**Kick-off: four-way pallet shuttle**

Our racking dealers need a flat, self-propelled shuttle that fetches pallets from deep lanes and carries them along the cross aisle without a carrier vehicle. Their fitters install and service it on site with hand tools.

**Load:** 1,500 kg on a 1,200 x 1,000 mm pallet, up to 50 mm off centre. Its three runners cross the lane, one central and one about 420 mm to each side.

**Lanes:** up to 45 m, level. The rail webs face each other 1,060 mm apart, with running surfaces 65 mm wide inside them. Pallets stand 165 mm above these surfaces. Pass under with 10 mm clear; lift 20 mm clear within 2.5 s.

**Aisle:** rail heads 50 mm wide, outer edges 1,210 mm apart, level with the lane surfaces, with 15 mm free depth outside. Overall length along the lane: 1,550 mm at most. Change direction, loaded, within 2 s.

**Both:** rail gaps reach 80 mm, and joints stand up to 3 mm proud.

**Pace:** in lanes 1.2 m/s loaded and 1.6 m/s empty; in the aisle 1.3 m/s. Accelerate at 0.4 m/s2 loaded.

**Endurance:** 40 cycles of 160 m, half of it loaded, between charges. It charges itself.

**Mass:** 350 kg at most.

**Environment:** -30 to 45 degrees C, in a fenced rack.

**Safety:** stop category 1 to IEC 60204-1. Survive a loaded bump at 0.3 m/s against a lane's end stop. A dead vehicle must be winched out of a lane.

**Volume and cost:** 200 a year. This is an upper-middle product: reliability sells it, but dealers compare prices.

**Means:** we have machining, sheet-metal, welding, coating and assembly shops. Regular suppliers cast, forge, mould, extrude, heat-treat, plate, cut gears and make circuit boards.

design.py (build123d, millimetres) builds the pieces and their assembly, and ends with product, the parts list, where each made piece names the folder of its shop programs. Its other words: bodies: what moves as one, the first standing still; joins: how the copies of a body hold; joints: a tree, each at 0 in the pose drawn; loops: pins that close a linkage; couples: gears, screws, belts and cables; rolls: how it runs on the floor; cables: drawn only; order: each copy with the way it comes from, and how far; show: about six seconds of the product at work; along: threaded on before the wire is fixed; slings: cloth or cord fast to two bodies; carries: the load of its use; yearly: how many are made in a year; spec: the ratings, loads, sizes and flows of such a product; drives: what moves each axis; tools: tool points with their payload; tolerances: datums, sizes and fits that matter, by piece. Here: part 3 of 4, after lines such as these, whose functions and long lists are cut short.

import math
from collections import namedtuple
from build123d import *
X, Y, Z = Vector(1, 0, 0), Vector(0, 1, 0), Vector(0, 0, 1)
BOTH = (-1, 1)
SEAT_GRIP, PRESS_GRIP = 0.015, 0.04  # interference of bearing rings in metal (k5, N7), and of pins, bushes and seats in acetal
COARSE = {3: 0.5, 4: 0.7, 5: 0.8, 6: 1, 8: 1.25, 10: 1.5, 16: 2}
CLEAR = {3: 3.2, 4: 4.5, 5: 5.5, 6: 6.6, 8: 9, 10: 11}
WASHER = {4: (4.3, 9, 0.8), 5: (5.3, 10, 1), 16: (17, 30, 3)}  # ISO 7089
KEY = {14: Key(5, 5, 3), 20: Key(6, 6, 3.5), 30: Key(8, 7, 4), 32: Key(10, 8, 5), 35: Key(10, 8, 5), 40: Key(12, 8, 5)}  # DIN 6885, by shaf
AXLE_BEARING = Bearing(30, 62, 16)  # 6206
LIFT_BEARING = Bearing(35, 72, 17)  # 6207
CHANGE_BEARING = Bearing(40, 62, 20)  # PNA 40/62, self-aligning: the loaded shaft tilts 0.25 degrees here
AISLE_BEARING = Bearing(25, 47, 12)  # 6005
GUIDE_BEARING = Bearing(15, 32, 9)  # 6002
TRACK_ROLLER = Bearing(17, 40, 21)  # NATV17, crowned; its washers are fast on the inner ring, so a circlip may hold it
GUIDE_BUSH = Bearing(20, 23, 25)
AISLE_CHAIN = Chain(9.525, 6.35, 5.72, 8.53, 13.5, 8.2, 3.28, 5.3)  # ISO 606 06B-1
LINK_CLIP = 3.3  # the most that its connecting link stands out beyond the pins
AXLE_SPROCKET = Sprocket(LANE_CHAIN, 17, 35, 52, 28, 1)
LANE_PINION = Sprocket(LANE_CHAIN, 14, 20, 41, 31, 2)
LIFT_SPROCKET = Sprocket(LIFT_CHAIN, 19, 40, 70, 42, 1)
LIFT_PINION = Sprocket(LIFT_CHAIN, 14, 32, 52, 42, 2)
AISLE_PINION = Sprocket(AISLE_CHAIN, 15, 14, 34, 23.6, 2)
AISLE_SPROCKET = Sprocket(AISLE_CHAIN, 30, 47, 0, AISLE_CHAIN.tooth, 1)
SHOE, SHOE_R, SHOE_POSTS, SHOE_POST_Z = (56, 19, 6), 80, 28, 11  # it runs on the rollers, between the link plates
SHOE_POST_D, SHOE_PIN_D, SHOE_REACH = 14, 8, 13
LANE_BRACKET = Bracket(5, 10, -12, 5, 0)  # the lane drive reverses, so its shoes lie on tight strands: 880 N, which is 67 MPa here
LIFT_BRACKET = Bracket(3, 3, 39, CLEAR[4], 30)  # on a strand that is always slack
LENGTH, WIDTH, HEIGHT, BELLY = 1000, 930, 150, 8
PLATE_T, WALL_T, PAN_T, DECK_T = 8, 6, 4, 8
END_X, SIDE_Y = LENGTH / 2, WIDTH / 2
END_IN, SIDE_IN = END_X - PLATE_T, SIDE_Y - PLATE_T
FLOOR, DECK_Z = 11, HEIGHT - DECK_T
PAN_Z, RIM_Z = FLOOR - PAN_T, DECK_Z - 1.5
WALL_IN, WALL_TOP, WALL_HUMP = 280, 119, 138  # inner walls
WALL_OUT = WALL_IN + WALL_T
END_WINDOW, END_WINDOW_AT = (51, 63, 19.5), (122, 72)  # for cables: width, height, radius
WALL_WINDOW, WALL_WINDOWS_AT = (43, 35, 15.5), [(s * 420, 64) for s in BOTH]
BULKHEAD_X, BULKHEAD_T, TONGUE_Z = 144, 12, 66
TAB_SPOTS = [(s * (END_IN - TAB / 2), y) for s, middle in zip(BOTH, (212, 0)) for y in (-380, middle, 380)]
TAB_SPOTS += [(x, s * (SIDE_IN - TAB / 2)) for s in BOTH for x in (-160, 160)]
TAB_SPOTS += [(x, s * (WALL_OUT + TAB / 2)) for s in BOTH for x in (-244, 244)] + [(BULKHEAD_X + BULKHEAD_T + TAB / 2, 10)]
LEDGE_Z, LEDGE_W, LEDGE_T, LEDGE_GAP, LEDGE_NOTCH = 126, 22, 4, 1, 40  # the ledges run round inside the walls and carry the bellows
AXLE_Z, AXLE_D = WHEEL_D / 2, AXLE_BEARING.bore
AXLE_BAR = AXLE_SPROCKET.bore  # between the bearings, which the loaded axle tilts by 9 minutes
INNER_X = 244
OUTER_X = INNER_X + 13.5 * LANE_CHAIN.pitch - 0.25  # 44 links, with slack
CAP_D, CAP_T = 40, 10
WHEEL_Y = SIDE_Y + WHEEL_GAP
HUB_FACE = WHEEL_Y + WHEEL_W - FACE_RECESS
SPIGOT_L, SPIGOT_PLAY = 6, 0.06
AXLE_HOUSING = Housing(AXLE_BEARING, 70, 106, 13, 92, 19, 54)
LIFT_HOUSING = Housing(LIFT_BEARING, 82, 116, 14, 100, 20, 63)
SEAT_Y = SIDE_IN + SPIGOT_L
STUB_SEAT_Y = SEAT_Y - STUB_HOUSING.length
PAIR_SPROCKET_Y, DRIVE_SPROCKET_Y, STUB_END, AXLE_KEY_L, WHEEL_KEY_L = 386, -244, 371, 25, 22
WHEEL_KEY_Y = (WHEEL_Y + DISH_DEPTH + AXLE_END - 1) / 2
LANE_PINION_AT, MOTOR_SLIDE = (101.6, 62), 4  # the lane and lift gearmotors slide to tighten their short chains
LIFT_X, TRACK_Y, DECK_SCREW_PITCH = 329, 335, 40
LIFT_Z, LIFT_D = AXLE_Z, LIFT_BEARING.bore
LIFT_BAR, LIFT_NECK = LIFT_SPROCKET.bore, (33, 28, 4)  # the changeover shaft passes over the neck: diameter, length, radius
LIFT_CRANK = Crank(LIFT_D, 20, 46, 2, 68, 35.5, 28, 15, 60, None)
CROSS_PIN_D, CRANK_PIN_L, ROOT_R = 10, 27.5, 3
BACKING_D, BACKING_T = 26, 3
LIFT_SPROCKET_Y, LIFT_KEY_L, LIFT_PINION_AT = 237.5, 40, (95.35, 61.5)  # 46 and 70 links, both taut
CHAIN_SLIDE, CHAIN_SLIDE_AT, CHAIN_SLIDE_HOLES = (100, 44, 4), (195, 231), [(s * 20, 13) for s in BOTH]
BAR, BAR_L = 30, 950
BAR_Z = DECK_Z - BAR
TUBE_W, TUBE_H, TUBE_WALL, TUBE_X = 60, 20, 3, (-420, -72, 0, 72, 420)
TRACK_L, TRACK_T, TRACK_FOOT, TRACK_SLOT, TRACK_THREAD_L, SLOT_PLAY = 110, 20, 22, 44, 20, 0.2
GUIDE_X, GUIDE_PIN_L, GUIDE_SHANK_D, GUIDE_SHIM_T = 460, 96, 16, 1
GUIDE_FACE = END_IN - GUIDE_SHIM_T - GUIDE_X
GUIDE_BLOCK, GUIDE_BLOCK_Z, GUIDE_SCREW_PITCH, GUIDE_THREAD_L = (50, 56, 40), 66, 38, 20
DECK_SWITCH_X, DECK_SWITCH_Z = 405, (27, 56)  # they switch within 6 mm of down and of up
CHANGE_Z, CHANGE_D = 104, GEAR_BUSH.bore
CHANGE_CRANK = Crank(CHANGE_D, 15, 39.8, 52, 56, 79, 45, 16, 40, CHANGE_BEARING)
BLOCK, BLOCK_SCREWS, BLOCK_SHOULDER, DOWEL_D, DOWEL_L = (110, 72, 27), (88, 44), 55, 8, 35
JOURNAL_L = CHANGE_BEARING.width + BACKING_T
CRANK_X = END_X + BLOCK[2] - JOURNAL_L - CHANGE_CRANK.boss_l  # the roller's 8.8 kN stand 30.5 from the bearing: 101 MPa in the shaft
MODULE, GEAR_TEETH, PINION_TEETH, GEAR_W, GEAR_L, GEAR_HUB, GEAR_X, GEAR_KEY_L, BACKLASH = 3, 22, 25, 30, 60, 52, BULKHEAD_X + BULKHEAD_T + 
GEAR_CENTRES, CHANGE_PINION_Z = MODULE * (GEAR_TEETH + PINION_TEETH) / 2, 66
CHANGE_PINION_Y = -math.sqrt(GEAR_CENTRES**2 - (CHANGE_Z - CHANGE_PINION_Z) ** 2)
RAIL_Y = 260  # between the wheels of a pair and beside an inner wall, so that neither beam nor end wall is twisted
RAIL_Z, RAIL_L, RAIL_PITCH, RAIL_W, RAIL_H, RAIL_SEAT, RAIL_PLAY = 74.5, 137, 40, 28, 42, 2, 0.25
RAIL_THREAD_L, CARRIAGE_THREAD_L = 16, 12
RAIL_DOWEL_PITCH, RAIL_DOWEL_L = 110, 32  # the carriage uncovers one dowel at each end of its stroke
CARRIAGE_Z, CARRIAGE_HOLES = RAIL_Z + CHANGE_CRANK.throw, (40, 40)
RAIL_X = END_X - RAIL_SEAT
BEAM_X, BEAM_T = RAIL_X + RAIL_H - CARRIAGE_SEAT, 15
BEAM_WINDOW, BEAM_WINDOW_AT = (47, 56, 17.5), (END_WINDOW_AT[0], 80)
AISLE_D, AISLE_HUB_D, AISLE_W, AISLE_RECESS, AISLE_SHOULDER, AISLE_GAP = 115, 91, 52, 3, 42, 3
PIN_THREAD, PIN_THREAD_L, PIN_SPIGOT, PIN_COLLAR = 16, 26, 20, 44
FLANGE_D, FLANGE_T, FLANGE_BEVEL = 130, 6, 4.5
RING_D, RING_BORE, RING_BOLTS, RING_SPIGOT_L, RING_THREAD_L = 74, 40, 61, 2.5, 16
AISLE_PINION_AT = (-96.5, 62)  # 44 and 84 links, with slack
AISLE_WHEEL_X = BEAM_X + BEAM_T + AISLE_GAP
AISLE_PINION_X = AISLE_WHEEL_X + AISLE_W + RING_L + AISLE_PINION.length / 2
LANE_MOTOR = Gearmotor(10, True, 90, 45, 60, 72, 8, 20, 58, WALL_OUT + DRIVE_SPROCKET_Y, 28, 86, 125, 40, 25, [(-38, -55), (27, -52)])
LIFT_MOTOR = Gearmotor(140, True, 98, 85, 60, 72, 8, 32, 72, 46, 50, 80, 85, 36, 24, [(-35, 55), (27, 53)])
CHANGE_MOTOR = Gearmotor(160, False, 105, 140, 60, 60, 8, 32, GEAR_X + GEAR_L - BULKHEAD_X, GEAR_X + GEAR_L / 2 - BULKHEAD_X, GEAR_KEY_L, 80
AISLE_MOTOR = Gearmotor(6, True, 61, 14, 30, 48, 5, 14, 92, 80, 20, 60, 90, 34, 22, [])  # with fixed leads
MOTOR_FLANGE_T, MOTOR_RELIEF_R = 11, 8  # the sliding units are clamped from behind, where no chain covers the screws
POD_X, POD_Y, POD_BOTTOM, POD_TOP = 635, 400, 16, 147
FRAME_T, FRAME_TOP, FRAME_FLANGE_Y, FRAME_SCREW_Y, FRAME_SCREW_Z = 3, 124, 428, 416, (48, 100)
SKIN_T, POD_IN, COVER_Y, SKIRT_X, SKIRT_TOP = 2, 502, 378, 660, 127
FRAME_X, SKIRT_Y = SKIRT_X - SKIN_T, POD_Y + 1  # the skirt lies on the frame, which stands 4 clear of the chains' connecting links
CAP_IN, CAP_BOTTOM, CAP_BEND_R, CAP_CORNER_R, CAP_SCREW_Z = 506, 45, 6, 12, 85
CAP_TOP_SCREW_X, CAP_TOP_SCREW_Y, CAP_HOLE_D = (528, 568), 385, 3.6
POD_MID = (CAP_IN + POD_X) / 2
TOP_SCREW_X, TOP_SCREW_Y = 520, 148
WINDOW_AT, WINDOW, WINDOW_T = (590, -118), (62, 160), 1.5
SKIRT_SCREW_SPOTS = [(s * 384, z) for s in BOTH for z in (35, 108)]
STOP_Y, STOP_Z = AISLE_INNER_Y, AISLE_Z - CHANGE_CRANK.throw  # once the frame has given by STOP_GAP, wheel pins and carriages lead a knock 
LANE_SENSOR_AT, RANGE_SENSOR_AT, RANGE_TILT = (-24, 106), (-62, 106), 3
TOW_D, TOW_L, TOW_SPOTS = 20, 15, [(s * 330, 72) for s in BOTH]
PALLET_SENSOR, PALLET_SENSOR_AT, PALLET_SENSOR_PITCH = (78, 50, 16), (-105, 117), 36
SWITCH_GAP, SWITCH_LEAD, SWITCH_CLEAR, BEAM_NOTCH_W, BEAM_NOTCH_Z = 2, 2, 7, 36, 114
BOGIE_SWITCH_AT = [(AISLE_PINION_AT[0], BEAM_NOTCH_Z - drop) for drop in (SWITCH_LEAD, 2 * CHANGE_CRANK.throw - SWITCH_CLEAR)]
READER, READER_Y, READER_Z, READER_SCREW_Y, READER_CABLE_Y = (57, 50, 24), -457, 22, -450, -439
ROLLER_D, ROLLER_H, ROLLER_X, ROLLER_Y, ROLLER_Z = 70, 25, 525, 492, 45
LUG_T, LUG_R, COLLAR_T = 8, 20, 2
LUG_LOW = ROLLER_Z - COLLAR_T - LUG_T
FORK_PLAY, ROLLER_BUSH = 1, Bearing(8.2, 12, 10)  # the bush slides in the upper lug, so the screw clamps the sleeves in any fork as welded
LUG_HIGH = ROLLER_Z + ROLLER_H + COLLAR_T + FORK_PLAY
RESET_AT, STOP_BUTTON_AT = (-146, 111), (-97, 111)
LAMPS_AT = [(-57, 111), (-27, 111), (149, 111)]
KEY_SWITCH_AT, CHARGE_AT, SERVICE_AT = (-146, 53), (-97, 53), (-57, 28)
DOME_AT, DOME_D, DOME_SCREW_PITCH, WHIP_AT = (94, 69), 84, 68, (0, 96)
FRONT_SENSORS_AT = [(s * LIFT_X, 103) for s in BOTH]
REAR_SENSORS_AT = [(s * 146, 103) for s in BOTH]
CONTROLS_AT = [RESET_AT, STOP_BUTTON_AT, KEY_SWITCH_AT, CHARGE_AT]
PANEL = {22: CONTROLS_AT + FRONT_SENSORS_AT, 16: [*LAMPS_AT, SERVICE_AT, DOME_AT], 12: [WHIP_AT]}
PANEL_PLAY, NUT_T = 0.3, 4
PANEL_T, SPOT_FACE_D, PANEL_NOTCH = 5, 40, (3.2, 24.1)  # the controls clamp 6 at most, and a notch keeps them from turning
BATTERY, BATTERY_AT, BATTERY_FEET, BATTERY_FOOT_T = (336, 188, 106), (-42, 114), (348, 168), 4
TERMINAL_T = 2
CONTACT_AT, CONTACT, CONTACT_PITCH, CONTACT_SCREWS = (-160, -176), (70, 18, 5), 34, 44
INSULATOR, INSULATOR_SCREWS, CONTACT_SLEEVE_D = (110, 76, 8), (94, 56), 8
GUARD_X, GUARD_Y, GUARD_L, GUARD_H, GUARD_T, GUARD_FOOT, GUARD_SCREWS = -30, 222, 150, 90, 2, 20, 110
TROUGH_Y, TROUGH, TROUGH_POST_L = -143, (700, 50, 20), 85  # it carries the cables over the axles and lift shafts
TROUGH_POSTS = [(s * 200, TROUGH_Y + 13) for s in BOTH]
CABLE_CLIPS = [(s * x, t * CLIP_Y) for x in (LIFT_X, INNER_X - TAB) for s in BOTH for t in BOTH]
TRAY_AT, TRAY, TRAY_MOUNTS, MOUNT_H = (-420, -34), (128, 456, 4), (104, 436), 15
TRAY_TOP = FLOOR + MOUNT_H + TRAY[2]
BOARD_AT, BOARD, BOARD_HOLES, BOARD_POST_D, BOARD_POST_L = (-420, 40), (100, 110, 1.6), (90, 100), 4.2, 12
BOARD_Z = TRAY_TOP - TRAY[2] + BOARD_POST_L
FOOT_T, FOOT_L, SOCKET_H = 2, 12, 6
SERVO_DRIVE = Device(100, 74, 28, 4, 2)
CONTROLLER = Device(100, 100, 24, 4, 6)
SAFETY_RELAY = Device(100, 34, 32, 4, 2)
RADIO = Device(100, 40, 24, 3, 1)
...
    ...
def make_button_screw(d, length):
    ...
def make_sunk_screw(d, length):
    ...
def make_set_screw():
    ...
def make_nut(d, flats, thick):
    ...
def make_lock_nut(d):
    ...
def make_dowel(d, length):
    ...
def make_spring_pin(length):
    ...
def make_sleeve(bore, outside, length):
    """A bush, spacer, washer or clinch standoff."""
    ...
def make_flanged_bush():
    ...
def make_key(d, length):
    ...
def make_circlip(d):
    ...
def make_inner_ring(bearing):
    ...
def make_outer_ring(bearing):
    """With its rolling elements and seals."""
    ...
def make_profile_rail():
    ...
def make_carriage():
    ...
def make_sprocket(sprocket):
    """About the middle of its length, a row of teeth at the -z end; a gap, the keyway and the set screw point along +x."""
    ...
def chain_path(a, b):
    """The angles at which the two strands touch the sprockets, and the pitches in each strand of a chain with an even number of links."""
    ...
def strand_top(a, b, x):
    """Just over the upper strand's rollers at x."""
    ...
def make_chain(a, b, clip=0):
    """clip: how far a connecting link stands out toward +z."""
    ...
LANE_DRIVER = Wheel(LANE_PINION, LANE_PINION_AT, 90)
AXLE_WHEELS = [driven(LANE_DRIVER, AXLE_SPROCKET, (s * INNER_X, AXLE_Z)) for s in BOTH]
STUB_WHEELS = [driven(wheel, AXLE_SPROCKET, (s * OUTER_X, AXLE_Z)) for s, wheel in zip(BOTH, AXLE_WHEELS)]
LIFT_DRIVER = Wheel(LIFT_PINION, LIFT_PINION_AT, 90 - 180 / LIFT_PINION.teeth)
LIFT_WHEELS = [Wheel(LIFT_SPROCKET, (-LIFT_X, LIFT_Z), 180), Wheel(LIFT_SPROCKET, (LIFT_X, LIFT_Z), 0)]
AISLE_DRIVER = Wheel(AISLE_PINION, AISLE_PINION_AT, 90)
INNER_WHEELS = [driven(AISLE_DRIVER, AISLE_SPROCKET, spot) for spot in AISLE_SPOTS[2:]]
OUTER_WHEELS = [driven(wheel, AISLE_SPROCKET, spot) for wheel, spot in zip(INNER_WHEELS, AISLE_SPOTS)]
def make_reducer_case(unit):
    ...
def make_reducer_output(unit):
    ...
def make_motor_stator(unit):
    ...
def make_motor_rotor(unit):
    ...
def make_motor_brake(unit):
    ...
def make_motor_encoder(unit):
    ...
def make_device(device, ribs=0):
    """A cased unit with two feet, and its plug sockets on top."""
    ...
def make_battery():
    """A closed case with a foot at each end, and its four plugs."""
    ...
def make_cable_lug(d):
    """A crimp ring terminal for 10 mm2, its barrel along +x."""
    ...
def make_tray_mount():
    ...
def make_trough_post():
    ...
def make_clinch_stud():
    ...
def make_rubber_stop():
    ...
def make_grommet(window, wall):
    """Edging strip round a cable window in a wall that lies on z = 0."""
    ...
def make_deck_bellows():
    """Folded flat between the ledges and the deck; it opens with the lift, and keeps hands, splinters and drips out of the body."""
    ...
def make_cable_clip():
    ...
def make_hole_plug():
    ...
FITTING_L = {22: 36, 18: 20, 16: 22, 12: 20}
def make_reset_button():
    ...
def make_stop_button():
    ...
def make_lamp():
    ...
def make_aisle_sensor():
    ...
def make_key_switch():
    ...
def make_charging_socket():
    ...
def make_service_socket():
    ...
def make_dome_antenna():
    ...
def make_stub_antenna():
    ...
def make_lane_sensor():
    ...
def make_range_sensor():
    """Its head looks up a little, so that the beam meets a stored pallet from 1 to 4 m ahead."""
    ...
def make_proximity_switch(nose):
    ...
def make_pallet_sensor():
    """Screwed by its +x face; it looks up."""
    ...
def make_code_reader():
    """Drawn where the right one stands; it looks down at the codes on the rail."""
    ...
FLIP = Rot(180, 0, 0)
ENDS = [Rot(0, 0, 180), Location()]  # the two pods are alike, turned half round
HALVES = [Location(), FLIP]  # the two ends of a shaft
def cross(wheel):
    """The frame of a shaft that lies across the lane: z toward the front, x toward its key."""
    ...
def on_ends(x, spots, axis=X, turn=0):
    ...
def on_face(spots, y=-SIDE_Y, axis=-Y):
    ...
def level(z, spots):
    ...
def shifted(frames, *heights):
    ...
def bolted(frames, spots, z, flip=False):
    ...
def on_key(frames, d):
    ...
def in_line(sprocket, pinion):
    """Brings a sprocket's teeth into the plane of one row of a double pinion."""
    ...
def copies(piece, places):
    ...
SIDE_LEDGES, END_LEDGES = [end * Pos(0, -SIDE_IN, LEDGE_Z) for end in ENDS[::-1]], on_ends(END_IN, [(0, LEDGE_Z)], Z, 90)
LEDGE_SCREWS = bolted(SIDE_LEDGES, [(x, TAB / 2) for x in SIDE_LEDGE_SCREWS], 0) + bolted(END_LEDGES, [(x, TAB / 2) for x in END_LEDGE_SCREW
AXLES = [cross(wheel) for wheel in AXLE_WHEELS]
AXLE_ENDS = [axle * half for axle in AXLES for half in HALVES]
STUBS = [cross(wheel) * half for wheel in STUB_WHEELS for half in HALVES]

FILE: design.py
WHEELS = AXLE_ENDS + STUBS
AXLE_HOUSINGS, STUB_HOUSINGS = ([at((s * x, t * SEAT_Y, AXLE_Z), Y * -t) for s in BOTH for t in BOTH] for x in (INNER_X, OUTER_X))
WHEEL_BEARINGS = shifted(WHEELS, SEAT_Y - AXLE_BEARING.width) + shifted(STUBS, STUB_SEAT_Y)
AXLE_SPROCKETS = shifted(WHEELS, PAIR_SPROCKET_Y) + [axle * Pos(0, 0, -DRIVE_SPROCKET_Y) * half * in_line(AXLE_SPROCKET, LANE_PINION) for axle, half in zip(AXLES, HALVES[::-1])]
LANE_UNIT = at((LANE_PINION_AT[0], -WALL_OUT, LANE_PINION_AT[1]), Y)
LANE_PINIONS = shifted([cross(LANE_DRIVER)], -DRIVE_SPROCKET_Y)
PAIR_CHAINS = [at((0, s * (PAIR_SPROCKET_Y - row_offset(AXLE_SPROCKET)), 0), -Y) for s in BOTH]
TENSIONED = [(LANE_DRIVER, AXLE_WHEELS[0]), *[pair for pair in zip(AXLE_WHEELS, STUB_WHEELS) for _ in BOTH], (LIFT_DRIVER, LIFT_WHEELS[0])]
SHOES = [place * at((0, SHOE_REACH, strand_top(*wheels, place.position.X) - FLOOR), -Y) for place, wheels in zip([*LANE_TENSIONERS, LIFT_TENSIONER], TENSIONED)]
SHOE_SPOTS = [(s * SHOE_POSTS / 2, SHOE_POST_Z) for s in BOTH]

LIFT_SHAFTS = [cross(wheel) for wheel in LIFT_WHEELS]
LIFT_CRANKS = [Plane((s * LIFT_X, t * WALL_OUT, LIFT_Z), x_dir=-Z, z_dir=Y * t).location for s in BOTH for t in BOTH]
LIFT_HOUSINGS = [crank * FLIP for crank in LIFT_CRANKS]
LIFT_SPROCKETS = [shaft * Pos(0, 0, -LIFT_SPROCKET_Y) * half for shaft, half in zip(LIFT_SHAFTS, HALVES)]
LIFT_UNIT = at((LIFT_PINION_AT[0], WALL_OUT, LIFT_PINION_AT[1]), -Y)
LIFT_PINIONS = shifted([cross(LIFT_DRIVER)], -LIFT_SPROCKET_Y)
GUIDES = [end * Pos(GUIDE_X, s * TRACK_Y) for end in ENDS for s in BOTH]

CHANGE_SHAFT = at((0, 0, CHANGE_Z), X, 90)
CHANGE_CRANKS = on_ends(CRANK_X, [(0, CHANGE_Z)], X, 90)
CHANGE_UNIT = at((BULKHEAD_X, CHANGE_PINION_Y, CHANGE_PINION_Z), X)
MESH_ANGLE = math.degrees(math.atan2(CHANGE_Z - CHANGE_PINION_Z, -CHANGE_PINION_Y))
PINION_TURN = 90 + math.remainder(MESH_ANGLE + ((MESH_ANGLE + 90) * GEAR_TEETH + 180) / PINION_TEETH - 90, 360 / PINION_TEETH)
GEARS = [CHANGE_SHAFT * Pos(0, 0, GEAR_X), CHANGE_UNIT * at((0, 0, GEAR_X - BULKHEAD_X), Z, PINION_TURN)]
CRANKS = [(LIFT_CRANK, place) for place in LIFT_CRANKS] + [(CHANGE_CRANK, place) for place in CHANGE_CRANKS]
TRACK_ROLLERS = [place * Pos(crank.throw, 0, crank.length + BACKING_T) for crank, place in CRANKS]
CROSS_PINS = [place * at((-crank.cross_l / 2, 0, crank.cross_at), X) for crank, place in CRANKS]

AISLE_UNITS = on_ends(BEAM_X + BEAM_T, [AISLE_PINION_AT], X, 180)
AISLE_PINIONS = on_ends(AISLE_PINION_X, [AISLE_PINION_AT], X, AISLE_DRIVER.phase)
AISLE_ROWS = [AISLE_PINION_X + s * row_offset(AISLE_PINION) - AISLE_WHEEL_X for s in BOTH]  # the chains' two planes, from a wheel's back
AISLE_CHAINS = [on_ends(AISLE_WHEEL_X + row, [(0, 0)]) for row in AISLE_ROWS]
WHEEL_PINS = on_ends(BEAM_X + BEAM_T, AISLE_SPOTS)
AISLE_WHEELS = [end * at((AISLE_WHEEL_X, *wheel.centre), X, wheel.phase) for end in ENDS for wheel in OUTER_WHEELS + INNER_WHEELS]
NEAR_WHEELS, FAR_WHEELS, PLAIN_WHEELS = AISLE_WHEELS[::4], AISLE_WHEELS[1::4], AISLE_WHEELS[2::4] + AISLE_WHEELS[3::4]
AISLE_BEARINGS = shifted(AISLE_WHEELS, 0, AISLE_BEARING.width + AISLE_SPACER_L)
POD_CAPS, MIRRORED_CAPS = (on_ends(POD_MID, [(0, 0)], Z, turn) for turn in (0, 180))
CAP_SCREWS = [cap * at((0, POD_Y, CAP_SCREW_Z), Y) for cap in POD_CAPS + MIRRORED_CAPS]
CAP_SCREWS += bolted(ENDS, [(x, s * CAP_TOP_SCREW_Y) for x in CAP_TOP_SCREW_X for s in BOTH], POD_TOP)

ROLLERS = [Pos(x, s * ROLLER_Y, ROLLER_Z) for s in BOTH for x in (-ROLLER_X, 0, ROLLER_X)]
ROLLER_BEARINGS = shifted(ROLLERS, 0, ROLLER_H - GUIDE_BEARING.width)


def corner_lugs(z):
    return [Plane((s * ROLLER_X, t * ROLLER_Y, z + LUG_T * (s != t)), x_dir=X * -s, z_dir=Z * s * t).location for s in BOTH for t in BOTH]


def middle_lugs(z):
    return [end * Pos(0, -ROLLER_Y, z) for end in ENDS[::-1]]


CONTACT_SPOTS = grid(CONTACT_SCREWS, CONTACT_PITCH, CONTACT_AT)
CONTACT_LUGS = level(FLOOR + INSULATOR[2], CONTACT_SPOTS[:2])
DECK_SWITCHES = [at((DECK_SWITCH_X, TRACK_Y, z), -X) for z in DECK_SWITCH_Z]
BOGIE_SWITCHES = [end * at((END_X, *spot), X) for end, spot in zip(ENDS, BOGIE_SWITCH_AT)]
LANE_SENSORS, RANGE_SENSORS = (on_ends(FRAME_X, [spot]) for spot in (LANE_SENSOR_AT, RANGE_SENSOR_AT))
AISLE_SENSORS = on_face(FRONT_SENSORS_AT) + on_face(REAR_SENSORS_AT, SIDE_Y, Y)
PALLET_SENSORS = [end * Pos(FRAME_X - FRAME_T, *PALLET_SENSOR_AT) for end in ENDS]

if __name__ == "__main__":
    assembly = Compound(children=[
        at((0, -SIDE_IN, 0), -Y) * make_front_plate(),  # Front plate-1
        at((0, SIDE_Y, 0), -Y) * make_rear_plate(),  # Rear plate-1
        *copies(make_end_wall(), on_ends(END_IN, [(0, 0)])),  # End wall
        at((0, -WALL_IN, 0), -Y) * make_front_wall(),  # Front wall-1

        at((0, WALL_OUT, 0), -Y) * make_rear_wall(),  # Rear wall-1
        at((BULKHEAD_X, 0, 0), X) * make_bulkhead(),  # Bulkhead-1
        *copies(make_pan_tab(), level(FLOOR, TAB_SPOTS) + shifted(LEDGE_SCREWS, -WALL_T)),  # Pan tab
        *copies(make_upper_corner_lug(), corner_lugs(LUG_HIGH)),  # Upper corner lug
        *copies(make_lower_corner_lug(), corner_lugs(LUG_LOW)),  # Lower corner lug
        *copies(make_upper_middle_lug(), middle_lugs(LUG_HIGH)),  # Upper middle lug
        *copies(make_lower_middle_lug(), middle_lugs(LUG_LOW)),  # Lower middle lug
        *copies(make_cover_bracket(), [end * Pos(0, s * TOP_SCREW_Y) for end in ENDS for s in BOTH]),  # Cover bracket
        Pos(0, 0, PAN_Z) * make_belly_pan(),  # Belly pan-1
        *copies(make_sunk_screw(5, 10), [at((*spot, PAN_Z), -Z) for spot in PAN_SUNK[5]]),  # Pan screw
        *copies(make_sunk_screw(4, 8), [at((*spot, PAN_Z), -Z) for spot in PAN_SUNK[4]]),  # Post screw
        *copies(make_hole_plug(), on_face([(s * LIFT_X, LIFT_Z) for s in BOTH], SIDE_Y, Y)),  # Hole plug
        *copies(make_grommet(END_WINDOW, PLATE_T), on_ends(END_IN, [END_WINDOW_AT])),  # End grommet
        *copies(make_grommet(WALL_WINDOW, WALL_T), on_face(WALL_WINDOWS_AT, -WALL_IN) + on_face(WALL_WINDOWS_AT, WALL_OUT)),  # Wall grommet
        *copies(make_cable_clip(), level(FLOOR, CABLE_CLIPS)),  # Cable clip
        *copies(make_side_ledge(), SIDE_LEDGES),  # Side ledge
        *copies(make_end_ledge(), END_LEDGES),  # End ledge
        *copies(make_sunk_screw(5, 10), shifted(LEDGE_SCREWS, LEDGE_T)),  # Ledge screw
        Pos(0, 0, LEDGE_Z + LEDGE_T) * make_deck_bellows(),  # Deck bellows-1

        *copies(make_axle_housing(), AXLE_HOUSINGS),  # Axle housing
        *copies(make_stub_housing(), STUB_HOUSINGS),  # Stub housing
        *copies(make_button_screw(8, 20), bolted(AXLE_HOUSINGS + STUB_HOUSINGS, bolt_circle(AXLE_HOUSING.bolts), SPIGOT_L - PLATE_T, flip=True)),  # Housing screw
        *copies(make_outer_ring(AXLE_BEARING), WHEEL_BEARINGS),  # Wheel bearing outer ring
        *copies(make_inner_ring(AXLE_BEARING), WHEEL_BEARINGS),  # Wheel bearing inner ring
        *copies(make_through_axle(), AXLES),  # Through axle
        *copies(make_stub_axle(), STUBS),  # Stub axle
        *copies(make_bearing_spacer(), shifted(STUBS, STUB_SEAT_Y + AXLE_BEARING.width)),  # Bearing spacer
        *copies(make_wheel_spacer(), shifted(WHEELS, SEAT_Y)),  # Wheel spacer
        *copies(make_key(AXLE_BAR, AXLE_KEY_L), AXLE_SPROCKETS[:8] + shifted(AXLES, -DRIVE_SPROCKET_Y)),  # Axle key
        *copies(make_key(AXLE_D, WHEEL_KEY_L), shifted(WHEELS, WHEEL_KEY_Y)),  # Wheel key
        *copies(make_lane_hub(), shifted(WHEELS, WHEEL_Y)),  # Lane hub
        *copies(make_lane_tyre(), shifted(WHEELS, WHEEL_Y)),  # Lane tyre
        *copies(make_wheel_cap(), shifted(WHEELS, HUB_FACE)),  # Wheel cap
        *copies(make_sunk_screw(10, 30), shifted(WHEELS, HUB_FACE + CAP_T)),  # Wheel screw
        *copies(make_sprocket(AXLE_SPROCKET), AXLE_SPROCKETS),  # Axle sprocket
        *copies(make_set_screw(), on_key(AXLE_SPROCKETS, AXLE_BAR) + on_key(LANE_PINIONS, LANE_PINION.bore)),  # Lane set screw
        *copies(make_sprocket(LANE_PINION), LANE_PINIONS),  # Lane pinion
        at((0, DRIVE_SPROCKET_Y - row_offset(LANE_PINION), 0), -Y) * make_chain(LANE_DRIVER, AXLE_WHEELS[0]),  # Long lane chain-1
        at((0, DRIVE_SPROCKET_Y + row_offset(LANE_PINION), 0), -Y) * make_chain(LANE_DRIVER, AXLE_WHEELS[1]),  # Short lane chain-1
        *copies(make_chain(AXLE_WHEELS[0], STUB_WHEELS[0]), PAIR_CHAINS),  # Left pair chain
        *copies(make_chain(AXLE_WHEELS[1], STUB_WHEELS[1]), PAIR_CHAINS),  # Right pair chain
        *copies(make_tensioner_bracket(), LANE_TENSIONERS),  # Tensioner bracket
        LIFT_TENSIONER * make_lift_tensioner_bracket(),  # Lift tensioner bracket-1
        *copies(make_chain_shoe(), shifted(SHOES, SHOE_POST_L - SHOE[2])),  # Chain shoe
        *copies(make_shoe_post(), bolted(SHOES, SHOE_SPOTS, 0)),  # Shoe post
        *copies(make_button_screw(5, 30), bolted(SHOES, SHOE_SPOTS, SHOE_POST_L)),  # Tensioner screw
        *copies(make_lock_nut(5), bolted(SHOES[:-1], SHOE_SPOTS, -LANE_BRACKET.thick, flip=True) + bolted(SHOES[-1:], SHOE_SPOTS, -LIFT_BRACKET.thick, flip=True)),  # Tensioner nut
        Pos(*CHAIN_SLIDE_AT, FLOOR) * make_chain_slide(),  # Chain slide-1
        *copies(make_cap_screw(4, 8), level(FLOOR + CHAIN_SLIDE[2], SLIDE_SCREW_SPOTS)),  # Slide screw
        LANE_UNIT * make_reducer_case(LANE_MOTOR),  # Lane reducer-1
        LANE_UNIT * Rot(0, 0, -LANE_DRIVER.phase) * make_reducer_output(LANE_MOTOR),  # Lane output shaft-1
        LANE_UNIT * make_motor_stator(LANE_MOTOR),  # Lane motor stator-1
        LANE_UNIT * make_motor_rotor(LANE_MOTOR),  # Lane motor rotor-1
        LANE_UNIT * make_motor_brake(LANE_MOTOR),  # Lane motor brake-1
        LANE_UNIT * make_motor_encoder(LANE_MOTOR),  # Lane motor encoder-1
        *copies(make_nut_plate(), shifted([LANE_UNIT, LIFT_UNIT], WALL_T)),  # Nut plate
        *copies(make_cap_screw(8, 25), bolted([LANE_UNIT, LIFT_UNIT], grid(LANE_MOTOR.bolts, LANE_MOTOR.bolts), -MOTOR_FLANGE_T, flip=True)),  # Reducer screw

        *copies(make_guide_roller(), ROLLERS),  # Guide roller
        *copies(make_outer_ring(GUIDE_BEARING), ROLLER_BEARINGS),  # Guide bearing outer ring
        *copies(make_inner_ring(GUIDE_BEARING), ROLLER_BEARINGS),  # Guide bearing inner ring
        *copies(make_roller_sleeve(), shifted(ROLLERS, -COLLAR_T) + bolted(ROLLERS, [(0, 0)], ROLLER_H + COLLAR_T, flip=True)),  # Roller sleeve
        *copies(make_sleeve(*ROLLER_BUSH), shifted(ROLLERS, ROLLER_H + COLLAR_T)),  # Roller bush
        *copies(make_button_screw(8, 50), shifted(ROLLERS, ROLLER_H + COLLAR_T + ROLLER_BUSH.width)),  # Roller screw

        *copies(make_lift_housing(), LIFT_HOUSINGS),  # Lift housing
        *copies(make_button_screw(8, 20), bolted(LIFT_CRANKS, bolt_circle(LIFT_HOUSING.bolts), 0)),  # Lift housing screw
        *copies(make_outer_ring(LIFT_BEARING), LIFT_HOUSINGS),  # Lift bearing outer ring
        *copies(make_inner_ring(LIFT_BEARING), LIFT_HOUSINGS),  # Lift bearing inner ring
        *copies(make_lift_shaft(), LIFT_SHAFTS),  # Lift shaft
        *copies(make_key(LIFT_BAR, LIFT_KEY_L), shifted(LIFT_SHAFTS, -LIFT_SPROCKET_Y)),  # Lift key
        *copies(make_sprocket(LIFT_SPROCKET), LIFT_SPROCKETS),  # Lift sprocket
        *copies(make_sprocket(LIFT_PINION), LIFT_PINIONS),  # Lift pinion
        *copies(make_set_screw(), on_key(LIFT_SPROCKETS, LIFT_BAR) + on_key(LIFT_PINIONS, LIFT_PINION.bore)),  # Lift set screw
        at((0, LIFT_SPROCKET_Y + row_offset(LIFT_PINION), 0), -Y) * make_chain(LIFT_DRIVER, LIFT_WHEELS[0]),  # Long lift chain-1
        at((0, LIFT_SPROCKET_Y - row_offset(LIFT_PINION), 0), -Y) * make_chain(LIFT_DRIVER, LIFT_WHEELS[1]),  # Short lift chain-1
        *copies(make_lift_crank(), LIFT_CRANKS),  # Lift crank
        *copies(make_spring_pin(LIFT_CRANK.cross_l), CROSS_PINS[:4]),  # Lift cross pin
        *copies(make_backing_ring(), shifted(TRACK_ROLLERS, -BACKING_T)),  # Backing ring
        *copies(make_inner_ring(TRACK_ROLLER), TRACK_ROLLERS),  # Track roller inner ring
        *copies(make_outer_ring(TRACK_ROLLER), TRACK_ROLLERS),  # Track roller outer ring
        *copies(make_circlip(TRACK_ROLLER.bore), shifted(TRACK_ROLLERS, TRACK_ROLLER.width)),  # Crank circlip
        LIFT_UNIT * make_reducer_case(LIFT_MOTOR),  # Lift reducer-1
        LIFT_UNIT * Rot(0, 0, LIFT_DRIVER.phase) * make_reducer_output(LIFT_MOTOR),  # Lift output shaft-1
        LIFT_UNIT * make_motor_stator(LIFT_MOTOR),  # Lift motor stator-1
        LIFT_UNIT * make_motor_rotor(LIFT_MOTOR),  # Lift motor rotor-1
        LIFT_UNIT * make_motor_brake(LIFT_MOTOR),  # Lift motor brake-1
        LIFT_UNIT * make_motor_encoder(LIFT_MOTOR),  # Lift motor encoder-1

        Pos(0, 0, DECK_Z) * make_deck_plate(),  # Deck plate-1
        *copies(make_deck_bar(), level(BAR_Z + BAR / 2, [(0, s * TRACK_Y) for s in BOTH])),  # Deck bar
        *copies(make_deck_tube(), [at((x, 0, DECK_Z - TUBE_H / 2), Z, 90) for x in TUBE_X]),  # Deck tube
        *copies(make_roller_track(), [at((x, y + TRACK_T / 2, 0), -Y) for x, y in grid(2 * LIFT_X, 2 * TRACK_Y)]),  # Roller track
        *copies(make_sunk_screw(8, 45), level(DECK_Z, [(x, s * TRACK_Y) for x in TRACK_SCREW_X for s in BOTH])),  # Track screw
        *copies(make_sunk_screw(8, 25), level(HEIGHT, [(x, s * TRACK_Y) for x in DECK_SCREW_X for s in BOTH])),  # Deck screw
        *copies(make_guide_pin(), shifted(GUIDES, BAR_Z - GUIDE_PIN_L)),  # Guide pin
        *copies(make_guide_block(), shifted(GUIDES, GUIDE_BLOCK_Z)),  # Guide block
        *copies(make_guide_shim(), [guide * at((GUIDE_FACE, 0, GUIDE_BLOCK_Z + GUIDE_BLOCK[2] / 2), X) for guide in GUIDES]),  # Guide shim
        *copies(make_sleeve(GUIDE_BUSH.bore, GUIDE_BUSH.outside + PRESS_GRIP, GUIDE_BUSH.width), shifted(GUIDES, GUIDE_BLOCK_Z + GUIDE_BLOCK[2] - GUIDE_BUSH.width - 1)),  # Guide bush
        *copies(make_cap_screw(8, 25), on_ends(END_X, GUIDE_SCREW_SPOTS)),  # Guide screw

        CHANGE_SHAFT * make_changeover_shaft(),  # Changeover shaft-1
        CHANGE_SHAFT * Pos(0, 0, BULKHEAD_X) * make_flanged_bush(),  # Bulkhead bush-1
        GEARS[0] * make_changeover_gear(),  # Changeover gear-1
        GEARS[0] * Pos(0, 0, GEAR_L / 2) * make_key(CHANGE_D, GEAR_KEY_L),  # Gear key-1
        GEARS[1] * make_changeover_pinion(),  # Changeover pinion-1
        *copies(make_set_screw(), [on_key(shifted([gear], (GEAR_W + GEAR_L) / 2), d)[0] for gear, d in zip(GEARS, (CHANGE_D, CHANGE_MOTOR.shaft))]),  # Gear set screw
        *copies(make_changeover_block(), on_ends(END_X, [(0, CHANGE_Z)])),  # Changeover block
        *copies(make_button_screw(8, 35), on_ends(END_X + BLOCK[2], grid(*BLOCK_SCREWS, (0, CHANGE_Z)))),  # Block screw
        *copies(make_dowel(DOWEL_D, DOWEL_L), on_ends(END_IN, DOWEL_SPOTS)),  # Block dowel
        *copies(make_outer_ring(CHANGE_BEARING), shifted(CHANGE_CRANKS, CHANGE_CRANK.boss_l)),  # Changeover bearing outer ring
        *copies(make_inner_ring(CHANGE_BEARING), shifted(CHANGE_CRANKS, CHANGE_CRANK.boss_l)),  # Changeover bearing inner ring
        *copies(make_changeover_crank(), CHANGE_CRANKS),  # Changeover crank
        *copies(make_journal_ring(), bolted(CHANGE_CRANKS, [(0, 0)], CHANGE_CRANK.boss_l + JOURNAL_L, flip=True)),  # Journal ring
        *copies(make_circlip(CHANGE_BEARING.bore), bolted(CHANGE_CRANKS, [(0, 0)], CHANGE_CRANK.boss_l, flip=True)),  # Journal circlip
        *copies(make_spring_pin(CHANGE_CRANK.cross_l), CROSS_PINS[4:]),  # Changeover cross pin
        CHANGE_UNIT * make_reducer_case(CHANGE_MOTOR),  # Changeover reducer-1
        CHANGE_UNIT * Rot(0, 0, PINION_TURN) * make_reducer_output(CHANGE_MOTOR),  # Changeover output shaft-1
        CHANGE_UNIT * make_motor_stator(CHANGE_MOTOR),  # Changeover motor stator-1
        CHANGE_UNIT * make_motor_rotor(CHANGE_MOTOR),  # Changeover motor rotor-1
        CHANGE_UNIT * make_motor_brake(CHANGE_MOTOR),  # Changeover motor brake-1
        CHANGE_UNIT * make_motor_encoder(CHANGE_MOTOR),  # Changeover motor encoder-1
        *copies(make_button_screw(8, 25), bolted([CHANGE_UNIT], grid(CHANGE_MOTOR.bolts, CHANGE_MOTOR.bolts), BULKHEAD_T)),  # Bulkhead screw

        *copies(make_profile_rail(), on_ends(RAIL_X, [(s * RAIL_Y, RAIL_Z) for s in BOTH], Z)),  # Profile rail
        *copies(make_carriage(), on_ends(RAIL_X, [(s * RAIL_Y, CARRIAGE_Z) for s in BOTH], Z)),  # Carriage
        *copies(make_cap_screw(8, 20), on_ends(END_IN, RAIL_SCREW_SPOTS, -X)),  # Rail screw
        *copies(make_dowel(DOWEL_D, RAIL_DOWEL_L), on_ends(END_IN, RAIL_DOWEL_SPOTS)),  # Rail dowel
        *copies(make_bogie_beam(), on_ends(BEAM_X, [(0, 0)])),  # Bogie beam
        *copies(make_grommet(BEAM_WINDOW, BEAM_T), on_ends(BEAM_X, [BEAM_WINDOW_AT])),  # Beam grommet
        *copies(make_cap_screw(8, 16), on_ends(BEAM_X + BEAM_T - COUNTERBORE[1], CARRIAGE_SCREW_SPOTS)),  # Carriage screw
        *copies(make_wheel_pin(), WHEEL_PINS),  # Wheel pin
        *copies(make_sleeve(*WASHER[PIN_THREAD]), bolted(WHEEL_PINS, [(0, 0)], -BEAM_T, flip=True)),  # Wheel pin washer
        *copies(make_lock_nut(PIN_THREAD), bolted(WHEEL_PINS, [(0, 0)], -BEAM_T - WASHER[PIN_THREAD][2], flip=True)),  # Wheel pin nut
        *copies(make_outer_ring(AISLE_BEARING), AISLE_BEARINGS),  # Aisle bearing outer ring
        *copies(make_inner_ring(AISLE_BEARING), AISLE_BEARINGS),  # Aisle bearing inner ring
        *copies(make_aisle_spacer(), shifted(AISLE_WHEELS, AISLE_BEARING.width)),  # Aisle spacer
        *copies(make_circlip(AISLE_BEARING.bore), shifted(AISLE_WHEELS, AISLE_W - AISLE_RECESS)),  # Wheel pin circlip
        *copies(make_aisle_hub(), AISLE_WHEELS),  # Aisle hub
        *copies(make_aisle_tyre(), AISLE_WHEELS),  # Aisle tyre
        *copies(make_wheel_flange(), bolted(NEAR_WHEELS + FAR_WHEELS, [(0, 0)], AISLE_W + FLANGE_T, flip=True)),  # Wheel flange
        *copies(make_short_carrier(), shifted(NEAR_WHEELS, AISLE_W + FLANGE_T)),  # Short carrier
        *copies(make_long_carrier(), shifted(FAR_WHEELS, AISLE_W + FLANGE_T)),  # Long carrier
        *copies(make_sprocket_carrier(), shifted(PLAIN_WHEELS, AISLE_W) + shifted(PLAIN_WHEELS, AISLE_ROWS[0] + AISLE_CHAIN.tooth / 2)),  # Sprocket carrier
        *copies(make_sprocket(AISLE_SPROCKET), shifted(NEAR_WHEELS + PLAIN_WHEELS, AISLE_ROWS[0]) + shifted(FAR_WHEELS + PLAIN_WHEELS, AISLE_ROWS[1])),  # Aisle sprocket
        *copies(make_button_screw(6, 30), bolted(NEAR_WHEELS, bolt_circle(RING_BOLTS), AISLE_ROWS[0] + AISLE_CHAIN.tooth / 2)),  # Flange screw
        *copies(make_button_screw(6, 50), bolted(FAR_WHEELS + PLAIN_WHEELS, bolt_circle(RING_BOLTS), AISLE_ROWS[1] + AISLE_CHAIN.tooth / 2)),  # Sprocket screw
        *copies(make_sprocket(AISLE_PINION), AISLE_PINIONS),  # Aisle pinion
        *copies(make_set_screw(), on_key(AISLE_PINIONS, AISLE_PINION.bore)),  # Aisle set screw
        *copies(make_chain(AISLE_DRIVER, INNER_WHEELS[0], LINK_CLIP), AISLE_CHAINS[1]),  # Aisle chain
        *copies(make_chain(AISLE_DRIVER, INNER_WHEELS[1], LINK_CLIP), AISLE_CHAINS[0]),  # Long aisle chain
        *copies(make_chain(INNER_WHEELS[0], OUTER_WHEELS[0], LINK_CLIP), AISLE_CHAINS[0]),  # Near pair chain
        *copies(make_chain(INNER_WHEELS[1], OUTER_WHEELS[1], LINK_CLIP), AISLE_CHAINS[1]),  # Far pair chain
        *copies(make_reducer_case(AISLE_MOTOR), AISLE_UNITS),  # Aisle reducer
        *copies(make_reducer_output(AISLE_MOTOR), on_ends(BEAM_X + BEAM_T, [AISLE_PINION_AT], X, AISLE_DRIVER.phase)),  # Aisle output shaft
        *copies(make_motor_stator(AISLE_MOTOR), AISLE_UNITS),  # Aisle motor stator
        *copies(make_motor_rotor(AISLE_MOTOR), AISLE_UNITS),  # Aisle motor rotor
        *copies(make_motor_brake(AISLE_MOTOR), AISLE_UNITS),  # Aisle motor brake
        *copies(make_motor_encoder(AISLE_MOTOR), AISLE_UNITS),  # Aisle motor encoder
        *copies(make_cap_screw(5, 65), bolted(AISLE_UNITS, grid(AISLE_MOTOR.bolts, AISLE_MOTOR.bolts), AISLE_MOTOR.head - 6)),  # Aisle reducer screw

        *copies(make_pod_frame(), ENDS),  # Pod frame
        *copies(make_cap_screw(8, 12), on_ends(END_X + FRAME_T, FRAME_SCREW_SPOTS)),  # Frame screw
        *copies(make_pod_cover(), ENDS),  # Pod cover
        *copies(make_button_screw(5, 8), on_ends(SKIRT_X, SKIRT_SCREW_SPOTS) + on_ends(TOP_SCREW_X, [(s * TOP_SCREW_Y, POD_TOP) for s in BOTH], Z)),  # Cover screw
        *copies(make_sensor_window(), [end * Pos(*WINDOW_AT, POD_TOP) for end in ENDS]),  # Sensor window
        *copies(make_pod_cap(), POD_CAPS),  # Pod cap
        *copies(make_mirrored_pod_cap(), MIRRORED_CAPS),  # Mirrored pod cap
        *copies(make_button_screw(3, 5), CAP_SCREWS),  # Pod cap screw
        *copies(make_rubber_stop(), on_ends(FRAME_X, [(s * STOP_Y, STOP_Z) for s in BOTH])),  # Rubber stop
        *copies(make_clinch_stud(), on_ends(FRAME_X - FRAME_T, [(s * STOP_Y, STOP_Z) for s in BOTH])),  # Stop stud
        *copies(make_tow_boss(), on_ends(FRAME_X, TOW_SPOTS)),  # Tow boss

        *copies(make_reset_button(), on_face([RESET_AT])),  # Reset button
        *copies(make_stop_button(), on_face([STOP_BUTTON_AT])),  # Stop button
        *copies(make_lamp(), on_face(LAMPS_AT)),  # Lamp
        *copies(make_key_switch(), on_face([KEY_SWITCH_AT])),  # Key switch
        *copies(make_charging_socket(), on_face([CHARGE_AT])),  # Charging socket
        *copies(make_aisle_sensor(), AISLE_SENSORS),  # Aisle sensor
        *copies(make_service_socket(), on_face([SERVICE_AT])),  # Service socket
        *copies(make_dome_antenna(), on_face([DOME_AT])),  # Dome antenna
        *copies(make_button_screw(4, 10), bolted(on_face([DOME_AT]), [(s * DOME_SCREW_PITCH / 2, 0) for s in BOTH], 4)),  # Dome screw
        *copies(make_stub_antenna(), on_face([WHIP_AT])),  # Stub antenna

        *copies(make_lane_sensor(), LANE_SENSORS),  # Lane sensor
        *copies(make_range_sensor(), RANGE_SENSORS),  # Range sensor
        *copies(make_pallet_sensor(), PALLET_SENSORS),  # Pallet sensor
        *copies(make_sunk_screw(4, 10), on_ends(FRAME_X, SENSOR_SCREW_SPOTS)),  # Sensor screw
        *copies(make_code_reader(), ENDS),  # Code reader
        *copies(make_cap_screw(4, 50), on_ends(END_X + READER[0] - 14, READER_SCREW_SPOTS)),  # Reader screw
        *copies(make_proximity_switch(DECK_SWITCH_X - LIFT_X - TRACK_L / 2 - SWITCH_GAP), DECK_SWITCHES),  # Deck switch
        *copies(make_proximity_switch(BEAM_X - END_X - SWITCH_GAP), BOGIE_SWITCHES),  # Bogie switch
        Pos(DECK_SWITCH_X, TRACK_Y, FLOOR) * make_switch_bracket(),  # Switch bracket-1
        *copies(make_nut(22, 25.5, NUT_T), on_face(CONTROLS_AT, PANEL_T - SIDE_Y, Y) + bolted(AISLE_SENSORS, [(0, 0)], -PLATE_T, flip=True)),  # Panel nut M22
        *copies(make_nut(18, 24, NUT_T), bolted(LANE_SENSORS + RANGE_SENSORS, [(0, 0)], -FRAME_T, flip=True)),  # Panel nut M18
        *copies(make_nut(16, 20, NUT_T), on_face(PANEL[16], -SIDE_IN, Y)),  # Panel nut M16
        *copies(make_nut(12, 17, NUT_T), bolted(on_face(PANEL[12]) + BOGIE_SWITCHES, [(0, 0)], -PLATE_T, flip=True) + bolted(DECK_SWITCHES, [(0, 0)], -FRAME_T, flip=True)),  # Panel nut M12

        Pos(*BATTERY_AT, FLOOR) * make_battery(),  # Battery-1
        *copies(make_cap_screw(4, 8), level(FLOOR + BATTERY_FOOT_T, BATTERY_SCREW_SPOTS)),  # Battery screw
        Pos(*CONTACT_AT, FLOOR) * make_contact_insulator(),  # Contact insulator-1
        *copies(make_charging_contact(), level(FLOOR - CONTACT[2], [(CONTACT_AT[0], CONTACT_AT[1] + s * CONTACT_PITCH / 2) for s in BOTH])),  # Charging contact
        *copies(make_cable_lug(5), CONTACT_LUGS),  # Contact lug
        *copies(make_sleeve(CLEAR[5], CONTACT_SLEEVE_D, INSULATOR[2]), level(FLOOR, CONTACT_SPOTS)),  # Contact sleeve
        *copies(make_sunk_screw(5, 25), [at((*spot, FLOOR - CONTACT[2]), -Z) for spot in CONTACT_SPOTS]),  # Contact screw
        *copies(make_sleeve(*WASHER[5]), level(FLOOR + INSULATOR[2], CONTACT_SPOTS[2:])),  # Contact washer
        *copies(make_lock_nut(5), shifted(CONTACT_LUGS, TERMINAL_T) + level(FLOOR + INSULATOR[2] + WASHER[5][2], CONTACT_SPOTS[2:])),  # Contact nut
        *copies(make_cap_screw(4, 12), level(FLOOR + INSULATOR[2], grid(*INSULATOR_SCREWS, CONTACT_AT))),  # Insulator screw
        *copies(make_device(RESISTOR), ON_PAN["Precharge resistor"][1]),  # Precharge resistor
        *copies(make_device(SERVO_DRIVE, ribs=9), ON_PAN["Servo drive"][1]),  # Servo drive
        *copies(make_device(DISTRIBUTOR), ON_PAN["Distribution block"][1]),  # Distribution block
        *copies(make_device(CONTACTOR), ON_PAN["Contactor"][1]),  # Contactor
        *copies(make_device(PRECHARGE_RELAY), ON_PAN["Precharge relay"][1]),  # Precharge relay
        *copies(make_device(CHOPPER, ribs=9), ON_PAN["Brake chopper"][1]),  # Brake chopper
        *copies(make_device(HEATER, ribs=12), ON_PAN["Heater"][1]),  # Heater
        at((GUARD_X, 0, FLOOR), Z, 180) * make_chain_guard(),  # Chain guard-1
        *copies(make_cap_screw(4, 6), level(FLOOR + FOOT_T, feet_of(ON_PAN)) + level(FLOOR + GUARD_T, GUARD_SCREW_SPOTS)),  # Floor screw
        *copies(make_sleeve(*WASHER[4]), level(FLOOR + FRAME_T, SWITCH_SCREW_SPOTS + LIFT_BRACKET_SPOTS)),  # Bracket washer
        *copies(make_cap_screw(4, 8), level(FLOOR + FRAME_T + WASHER[4][2], SWITCH_SCREW_SPOTS + LIFT_BRACKET_SPOTS)),  # Bracket screw
        *copies(make_trough_post(), level(FLOOR, TROUGH_POSTS)),  # Trough post
        Pos(0, TROUGH_Y, FLOOR + TROUGH_POST_L) * make_cable_trough(),  # Cable trough-1
        *copies(make_button_screw(4, 10), level(FLOOR + TROUGH_POST_L + GUARD_T, TROUGH_POSTS)),  # Trough screw
        *copies(make_tray_mount(), level(FLOOR, grid(*TRAY_MOUNTS, TRAY_AT))),  # Tray mount
        Pos(0, 0, FLOOR + MOUNT_H) * make_control_tray(),  # Control tray-1
        *copies(make_device(RADIO), ON_TRAY["Radio"][1]),  # Radio
        *copies(make_device(SAFETY_RELAY), ON_TRAY["Safety relay"][1]),  # Safety relay
        *copies(make_device(CONTROLLER), ON_TRAY["Controller"][1]),  # Controller
        *copies(make_device(CONVERTER, ribs=9), ON_TRAY["Converter"][1]),  # Converter
        *copies(make_cap_screw(4, 8), level(TRAY_TOP + FOOT_T, feet_of(ON_TRAY)) + level(TRAY_TOP, grid(*TRAY_MOUNTS, TRAY_AT))),  # Tray screw
        *copies(make_sleeve(3, BOARD_POST_D, BOARD_POST_L), level(BOARD_Z - BOARD_POST_L, grid(*BOARD_HOLES, BOARD_AT))),  # Board standoff
        Pos(*BOARD_AT, BOARD_Z) * make_interface_board(),  # Interface board-1
        *copies(make_button_screw(3, 6), level(BOARD_Z + BOARD[2], grid(*BOARD_HOLES, BOARD_AT))),  # Board screw
    ])


# ---- The product
def some(name, *numbers):
    return [f"{name}-{k}" for k in numbers]


def run(name, first, last):
    return some(name, *range(first, last + 1))


def four(name, k):
    return run(name, 4 * k - 3, 4 * k)


def numbered(k, *names):
    return [f"{name}-{k}" for name in names]


def rings(name, *numbers):
    return some(f"{name} outer ring", *numbers) + some(f"{name} inner ring", *numbers)


def made(material, finish, *names, **more):
    return {name: {"folder": name.lower().replace(" ", "_"), "material": material, "finish": finish, **more} for name in names}


def bought(what, material, finish, grams, threads=()):
    return {"bought": what, "material": material, "finish": finish, "grams": grams, **({"threads": list(threads)} if threads else {})}


def thread(d, start, way, length, male=False, pitch=None):
    return {"male": male, "d": d, "pitch": pitch or COARSE[d], "from": list(start), "to": list(Vector(start) + way * length)}


def bearing_pieces(name, what, grams):
    return {f"{name} {ring} ring": bought(what, "bearing steel 100Cr6", "bright steel", round(grams * share)) for ring, share in (("outer", 0.72), ("inner", 0.28))}


def sprocket_piece(what, sprocket, grams):
    hub = sprocket.hub / 2
    return bought(what, "steel C45", "blackened steel", grams, [thread(6, (hub, 0, 0), -X, hub - hub_keyway_top(sprocket.bore))] if hub else [])


def chain_piece(size, grams_a_link, a, b):
    links = chain_path(a, b)[3]
    return bought(f"roller chain {size}, {links} links with a connecting link", "steel", "grey steel", round(links * grams_a_link))


GEARMOTOR_PARTS = ("reducer", "output shaft", "motor stator", "motor rotor", "motor brake", "motor encoder")


def gearmotor_pieces(name, unit, rating, output, grams):
    what = f"servo gearmotor 48 V {rating}, 3000 rpm, with spring brake, encoder and {unit.ratio}:1 {'bevel ' * unit.bevel}planetary reducer for {output}"
    looks = [("aluminium", "#9aa2ab paint"), ("steel", "bright steel"), ("steel", "black paint"), ("steel", "bright steel"), ("steel", "dark grey paint"), ("PA6-GF30", "black plastic")]
    pieces = {f"{name} {part}": bought(what, *look, mass) for part, look, mass in zip(GEARMOTOR_PARTS, looks, grams)}
    if not unit.bevel:
        pieces[f"{name} reducer"]["threads"] = [thread(unit.screw, (*spot, 0), -Z, 18) for spot in grid(unit.bolts, unit.bolts)]
    return pieces


def fitting_piece(what, finish, grams, d, material="PA6-GF30"):
    return bought(what, material, finish, grams, [thread(d, (0, 0, 0), -Z, FITTING_L[d], male=True, pitch=1)])


YELLOW, GREY = "#f7c412 paint", "#75756f paint"
S355, S235, ALLOY, C45, ALUMINIUM = "structural steel S355", "mild steel S235", "alloy steel 42CrMo4", "steel C45", "aluminium 6061-T6"
# The pallet 50 off centre and the aisle drives' peak together ask 485 N m of each carriage, and the wheels' overhang 200 N m across that
ROLLER_GUIDE = f"roller profile rail and carriage 30, tapped from below, with two locating holes, {RAIL_L} long, 92 kN and 1000 N m static"
STANDARD = {
    "Pan screw": "ISO10642 M5x10", "Post screw": "ISO10642 M4x8", "Flange screw": "ISO7380 M6x30", "Housing screw": "ISO7380 M8x20", "Lift housing screw": "ISO7380 M8x20", "Reducer screw": "ISO4762 M8x25",
    "Tensioner screw": "ISO7380 M5x30", "Tensioner nut": "ISO7040 M5", "Bulkhead screw": "ISO7380 M8x25", "Ledge screw": "ISO10642 M5x10", "Sprocket screw": "ISO7380 M6x50",
    "Sensor screw": "ISO10642 M4x10", "Track screw": "ISO10642 M8x45", "Slide screw": "ISO4762 M4x8", "Board screw": "ISO7380 M3x6",
    "Guide screw": "ISO4762 M8x25", "Block screw": "ISO7380 M8x35", "Rail screw": "ISO4762 M8x20", "Aisle reducer screw": "ISO4762 M5x65",
    "Reader screw": "ISO4762 M4x50", "Battery screw": "ISO4762 M4x8", "Insulator screw": "ISO4762 M4x12", "Bracket screw": "ISO4762 M4x8", "Bracket washer": "ISO7089 M4",
    "Contact screw": "ISO10642 M5x25", "Contact washer": "ISO7089 M5", "Contact nut": "ISO7040 M5",
    "Floor screw": "ISO4762 M4x6", "Tray screw": "ISO4762 M4x8", "Carriage screw": "ISO4762 M8x16 12.9",
    "Lane set screw": "ISO4026 M6x8", "Lift set screw": "ISO4026 M6x8", "Gear set screw": "ISO4026 M6x8", "Aisle set screw": "ISO4026 M6x8",
    "Block dowel": "ISO2338 8x35", "Rail dowel": "ISO2338 8x32", "Wheel pin nut": "ISO7040 M16", "Wheel pin washer": "ISO7089 M16", "Stop stud": "STUD M10x12", "Board standoff": "STANDOFF M3x12",
    "Guide bearing outer ring": "BEARING 6002", "Guide bearing inner ring": "BEARING 6002",
}
pieces = {
    **made(S355, YELLOW, "Front plate", "Rear plate", "End wall", "Front wall", "Rear wall", "Bulkhead", "Pan tab", "Deck bar", "Deck tube",
           "Upper corner lug", "Lower corner lug", "Upper middle lug", "Lower middle lug"),
    **made(S355, YELLOW, "Belly pan", "Pod frame"),
    **made(S235, YELLOW, "Cover bracket", "Tow boss"),
    **made(S355, "#0c0c0e paint", "Pod cover"),
    **made("steel DC01", "#93938e paint", "Pod cap", "Mirrored pod cap"),
    **made("acrylic", "#a3a39f plastic", "Sensor window"),  # passes infrared
    **made(ALUMINIUM, YELLOW, "Deck plate"),
    **made(ALUMINIUM, "aluminium", "Guide block", "Sprocket carrier", "Short carrier", "Long carrier", "Aisle hub", "Side ledge", "End ledge"),
    **made(C45, GREY, "Lane hub"),
    **made(C45, "#8d8d85 paint", "Wheel cap"),
    **made("rubber", "#dcd840 plastic", "Lane tyre"),
    **made("rubber", "black rubber", "Aisle tyre"),
    **made(C45, "zinc steel", "Axle housing", "Stub housing", "Lift housing", "Changeover block", "Wheel spacer", "Bearing spacer", "Aisle spacer", "Backing ring", "Journal ring", "Roller sleeve", "Shoe post"),
    **made(ALLOY, "bright steel", "Through axle", "Stub axle", "Lift shaft", "Changeover shaft", "Guide pin", "Wheel pin"),
    **made(ALLOY, "blackened steel", "Lift crank", "Changeover crank", "Roller track", "Changeover gear", "Changeover pinion"),
    **made(C45, "dark grey paint", "Bogie beam"),
    **made("wear steel 450 HB", "blackened steel", "Wheel flange"),
    **made("acetal (POM)", "white plastic", "Guide roller"),
    **made("acetal (POM)", "black plastic", "Contact insulator", "Chain shoe", "Chain slide"),
    **made("galvanised steel DX51D", "zinc steel", "Chain guard", "Cable trough", "Switch bracket", "Lift tensioner bracket", "Guide shim"),
    **made(S355, "zinc steel", "Tensioner bracket", "Nut plate"),
    **made(S235, "zinc steel", "Control tray"),
    **made("copper", "silver", "Charging contact"),
    **made("FR4", "green plastic", "Interface board"),
    **{name: {"bought": what} for name, what in STANDARD.items()},
    "Wheel screw": {"bought": "ISO10642 M10x30", "finish": "#8d8d85 paint"},
    "Deck screw": {"bought": "ISO10642 M8x25", "finish": "brass"},  # yellow passivated
    "Roller screw": {"bought": "ISO7380 M8x50", "finish": "brass"},  # yellow passivated
    **{name: {"bought": f"ISO7380 {size}", "finish": "zinc steel"} for name, size in (("Cover screw", "M5x8"), ("Pod cap screw", "M3x5"), ("Dome screw", "M4x10"), ("Trough screw", "M4x10"))},
    "Frame screw": {"bought": "ISO4762 M8x12", "finish": "blackened steel"},
    **bearing_pieces("Wheel bearing", "sealed ball bearing 6206-2RS C3, 30 x 62 x 16", 200),
    **bearing_pieces("Lift bearing", "sealed ball bearing 6207-2RS C3, 35 x 72 x 17", 290),
    **bearing_pieces("Aisle bearing", "sealed ball bearing 6005-2RS C4, 25 x 47 x 12", 80),
    **bearing_pieces("Changeover bearing", "aligning needle roller bearing PNA 40/62, 40 x 62 x 20, packed with grease", 220),
    **bearing_pieces("Track roller", "yoke track roller bearing NATV17-PP, 17 x 40 x 21, 26 kN static", 150),
    "Guide bush": bought("wrapped composite bush 20 x 23 x 25", "steel, bronze and PTFE", "bronze", 19),
    "Bulkhead bush": bought("flanged bronze bush 30 x 34 x 17", "sintered bronze", "bronze", 40),
    "Profile rail": bought(ROLLER_GUIDE, "bearing steel", "ground steel", 600, [thread(8, (0, 0, k * RAIL_PITCH), X, RAIL_THREAD_L) for k in (-1, 0, 1)]),
    "Carriage": bought(ROLLER_GUIDE, "bearing steel", "ground steel", 850, [thread(8, (RAIL_H, *spot), -X, CARRIAGE_THREAD_L) for spot in grid(*CARRIAGE_HOLES)]),
    **{name: bought(f"shaft key {KEY[d].width} x {KEY[d].height} x {length} with round ends, DIN 6885", C45, "steel", grams)
       for name, d, length, grams in (("Axle key", AXLE_BAR, AXLE_KEY_L, 14), ("Wheel key", AXLE_D, WHEEL_KEY_L, 9), ("Gear key", CHANGE_D, GEAR_KEY_L, 24), ("Lift key", LIFT_BAR, LIFT_KEY_L, 28))},
    **{name: bought(f"slotted spring pin ISO 8752 {CROSS_PIN_D} x {crank.cross_l}, heavy duty, 70 kN", "spring steel", "blackened steel", grams)
       for name, crank, grams in (("Lift cross pin", LIFT_CRANK, 23), ("Changeover cross pin", CHANGE_CRANK, 15))},
    **{name: {**bought(f"circlip for a {d} mm shaft, DIN 471", "spring steel", "blackened spring steel", grams), "flexible": True}
       for name, d, grams in (("Wheel pin circlip", 25, 1.9), ("Crank circlip", 17, 0.8), ("Journal circlip", 40, 6))},
    "Axle sprocket": sprocket_piece("sprocket 08B-1, 17 teeth, bore 35, keyway 10", AXLE_SPROCKET, 315),
    "Lane pinion": sprocket_piece("sprocket for two chains 08B-1, 14 teeth, bore 20, keyway 6", LANE_PINION, 345),
    "Lift sprocket": sprocket_piece("sprocket 10B-1, 19 teeth, bore 40, keyway 12", LIFT_SPROCKET, 1020),
    "Lift pinion": sprocket_piece("sprocket for two chains 10B-1, 14 teeth, bore 32, keyway 10", LIFT_PINION, 620),
    "Aisle pinion": sprocket_piece("sprocket for two chains 06B-1, 15 teeth, bore 14, keyway 5", AISLE_PINION, 190),
    "Aisle sprocket": sprocket_piece("plate sprocket 06B-1, 30 teeth, bore 47, four holes", AISLE_SPROCKET, 180),
    "Long lane chain": chain_piece("08B-1", 8.9, LANE_DRIVER, AXLE_WHEELS[0]),
    "Short lane chain": chain_piece("08B-1", 8.9, LANE_DRIVER, AXLE_WHEELS[1]),
    "Left pair chain": chain_piece("08B-1", 8.9, AXLE_WHEELS[0], STUB_WHEELS[0]),
    "Right pair chain": chain_piece("08B-1", 8.9, AXLE_WHEELS[1], STUB_WHEELS[1]),
    "Long lift chain": chain_piece("10B-1", 15, LIFT_DRIVER, LIFT_WHEELS[0]),
    "Short lift chain": chain_piece("10B-1", 15, LIFT_DRIVER, LIFT_WHEELS[1]),
    "Aisle chain": chain_piece("06B-1", 3.9, AISLE_DRIVER, INNER_WHEELS[0]),
    "Long aisle chain": chain_piece("06B-1", 3.9, AISLE_DRIVER, INNER_WHEELS[1]),
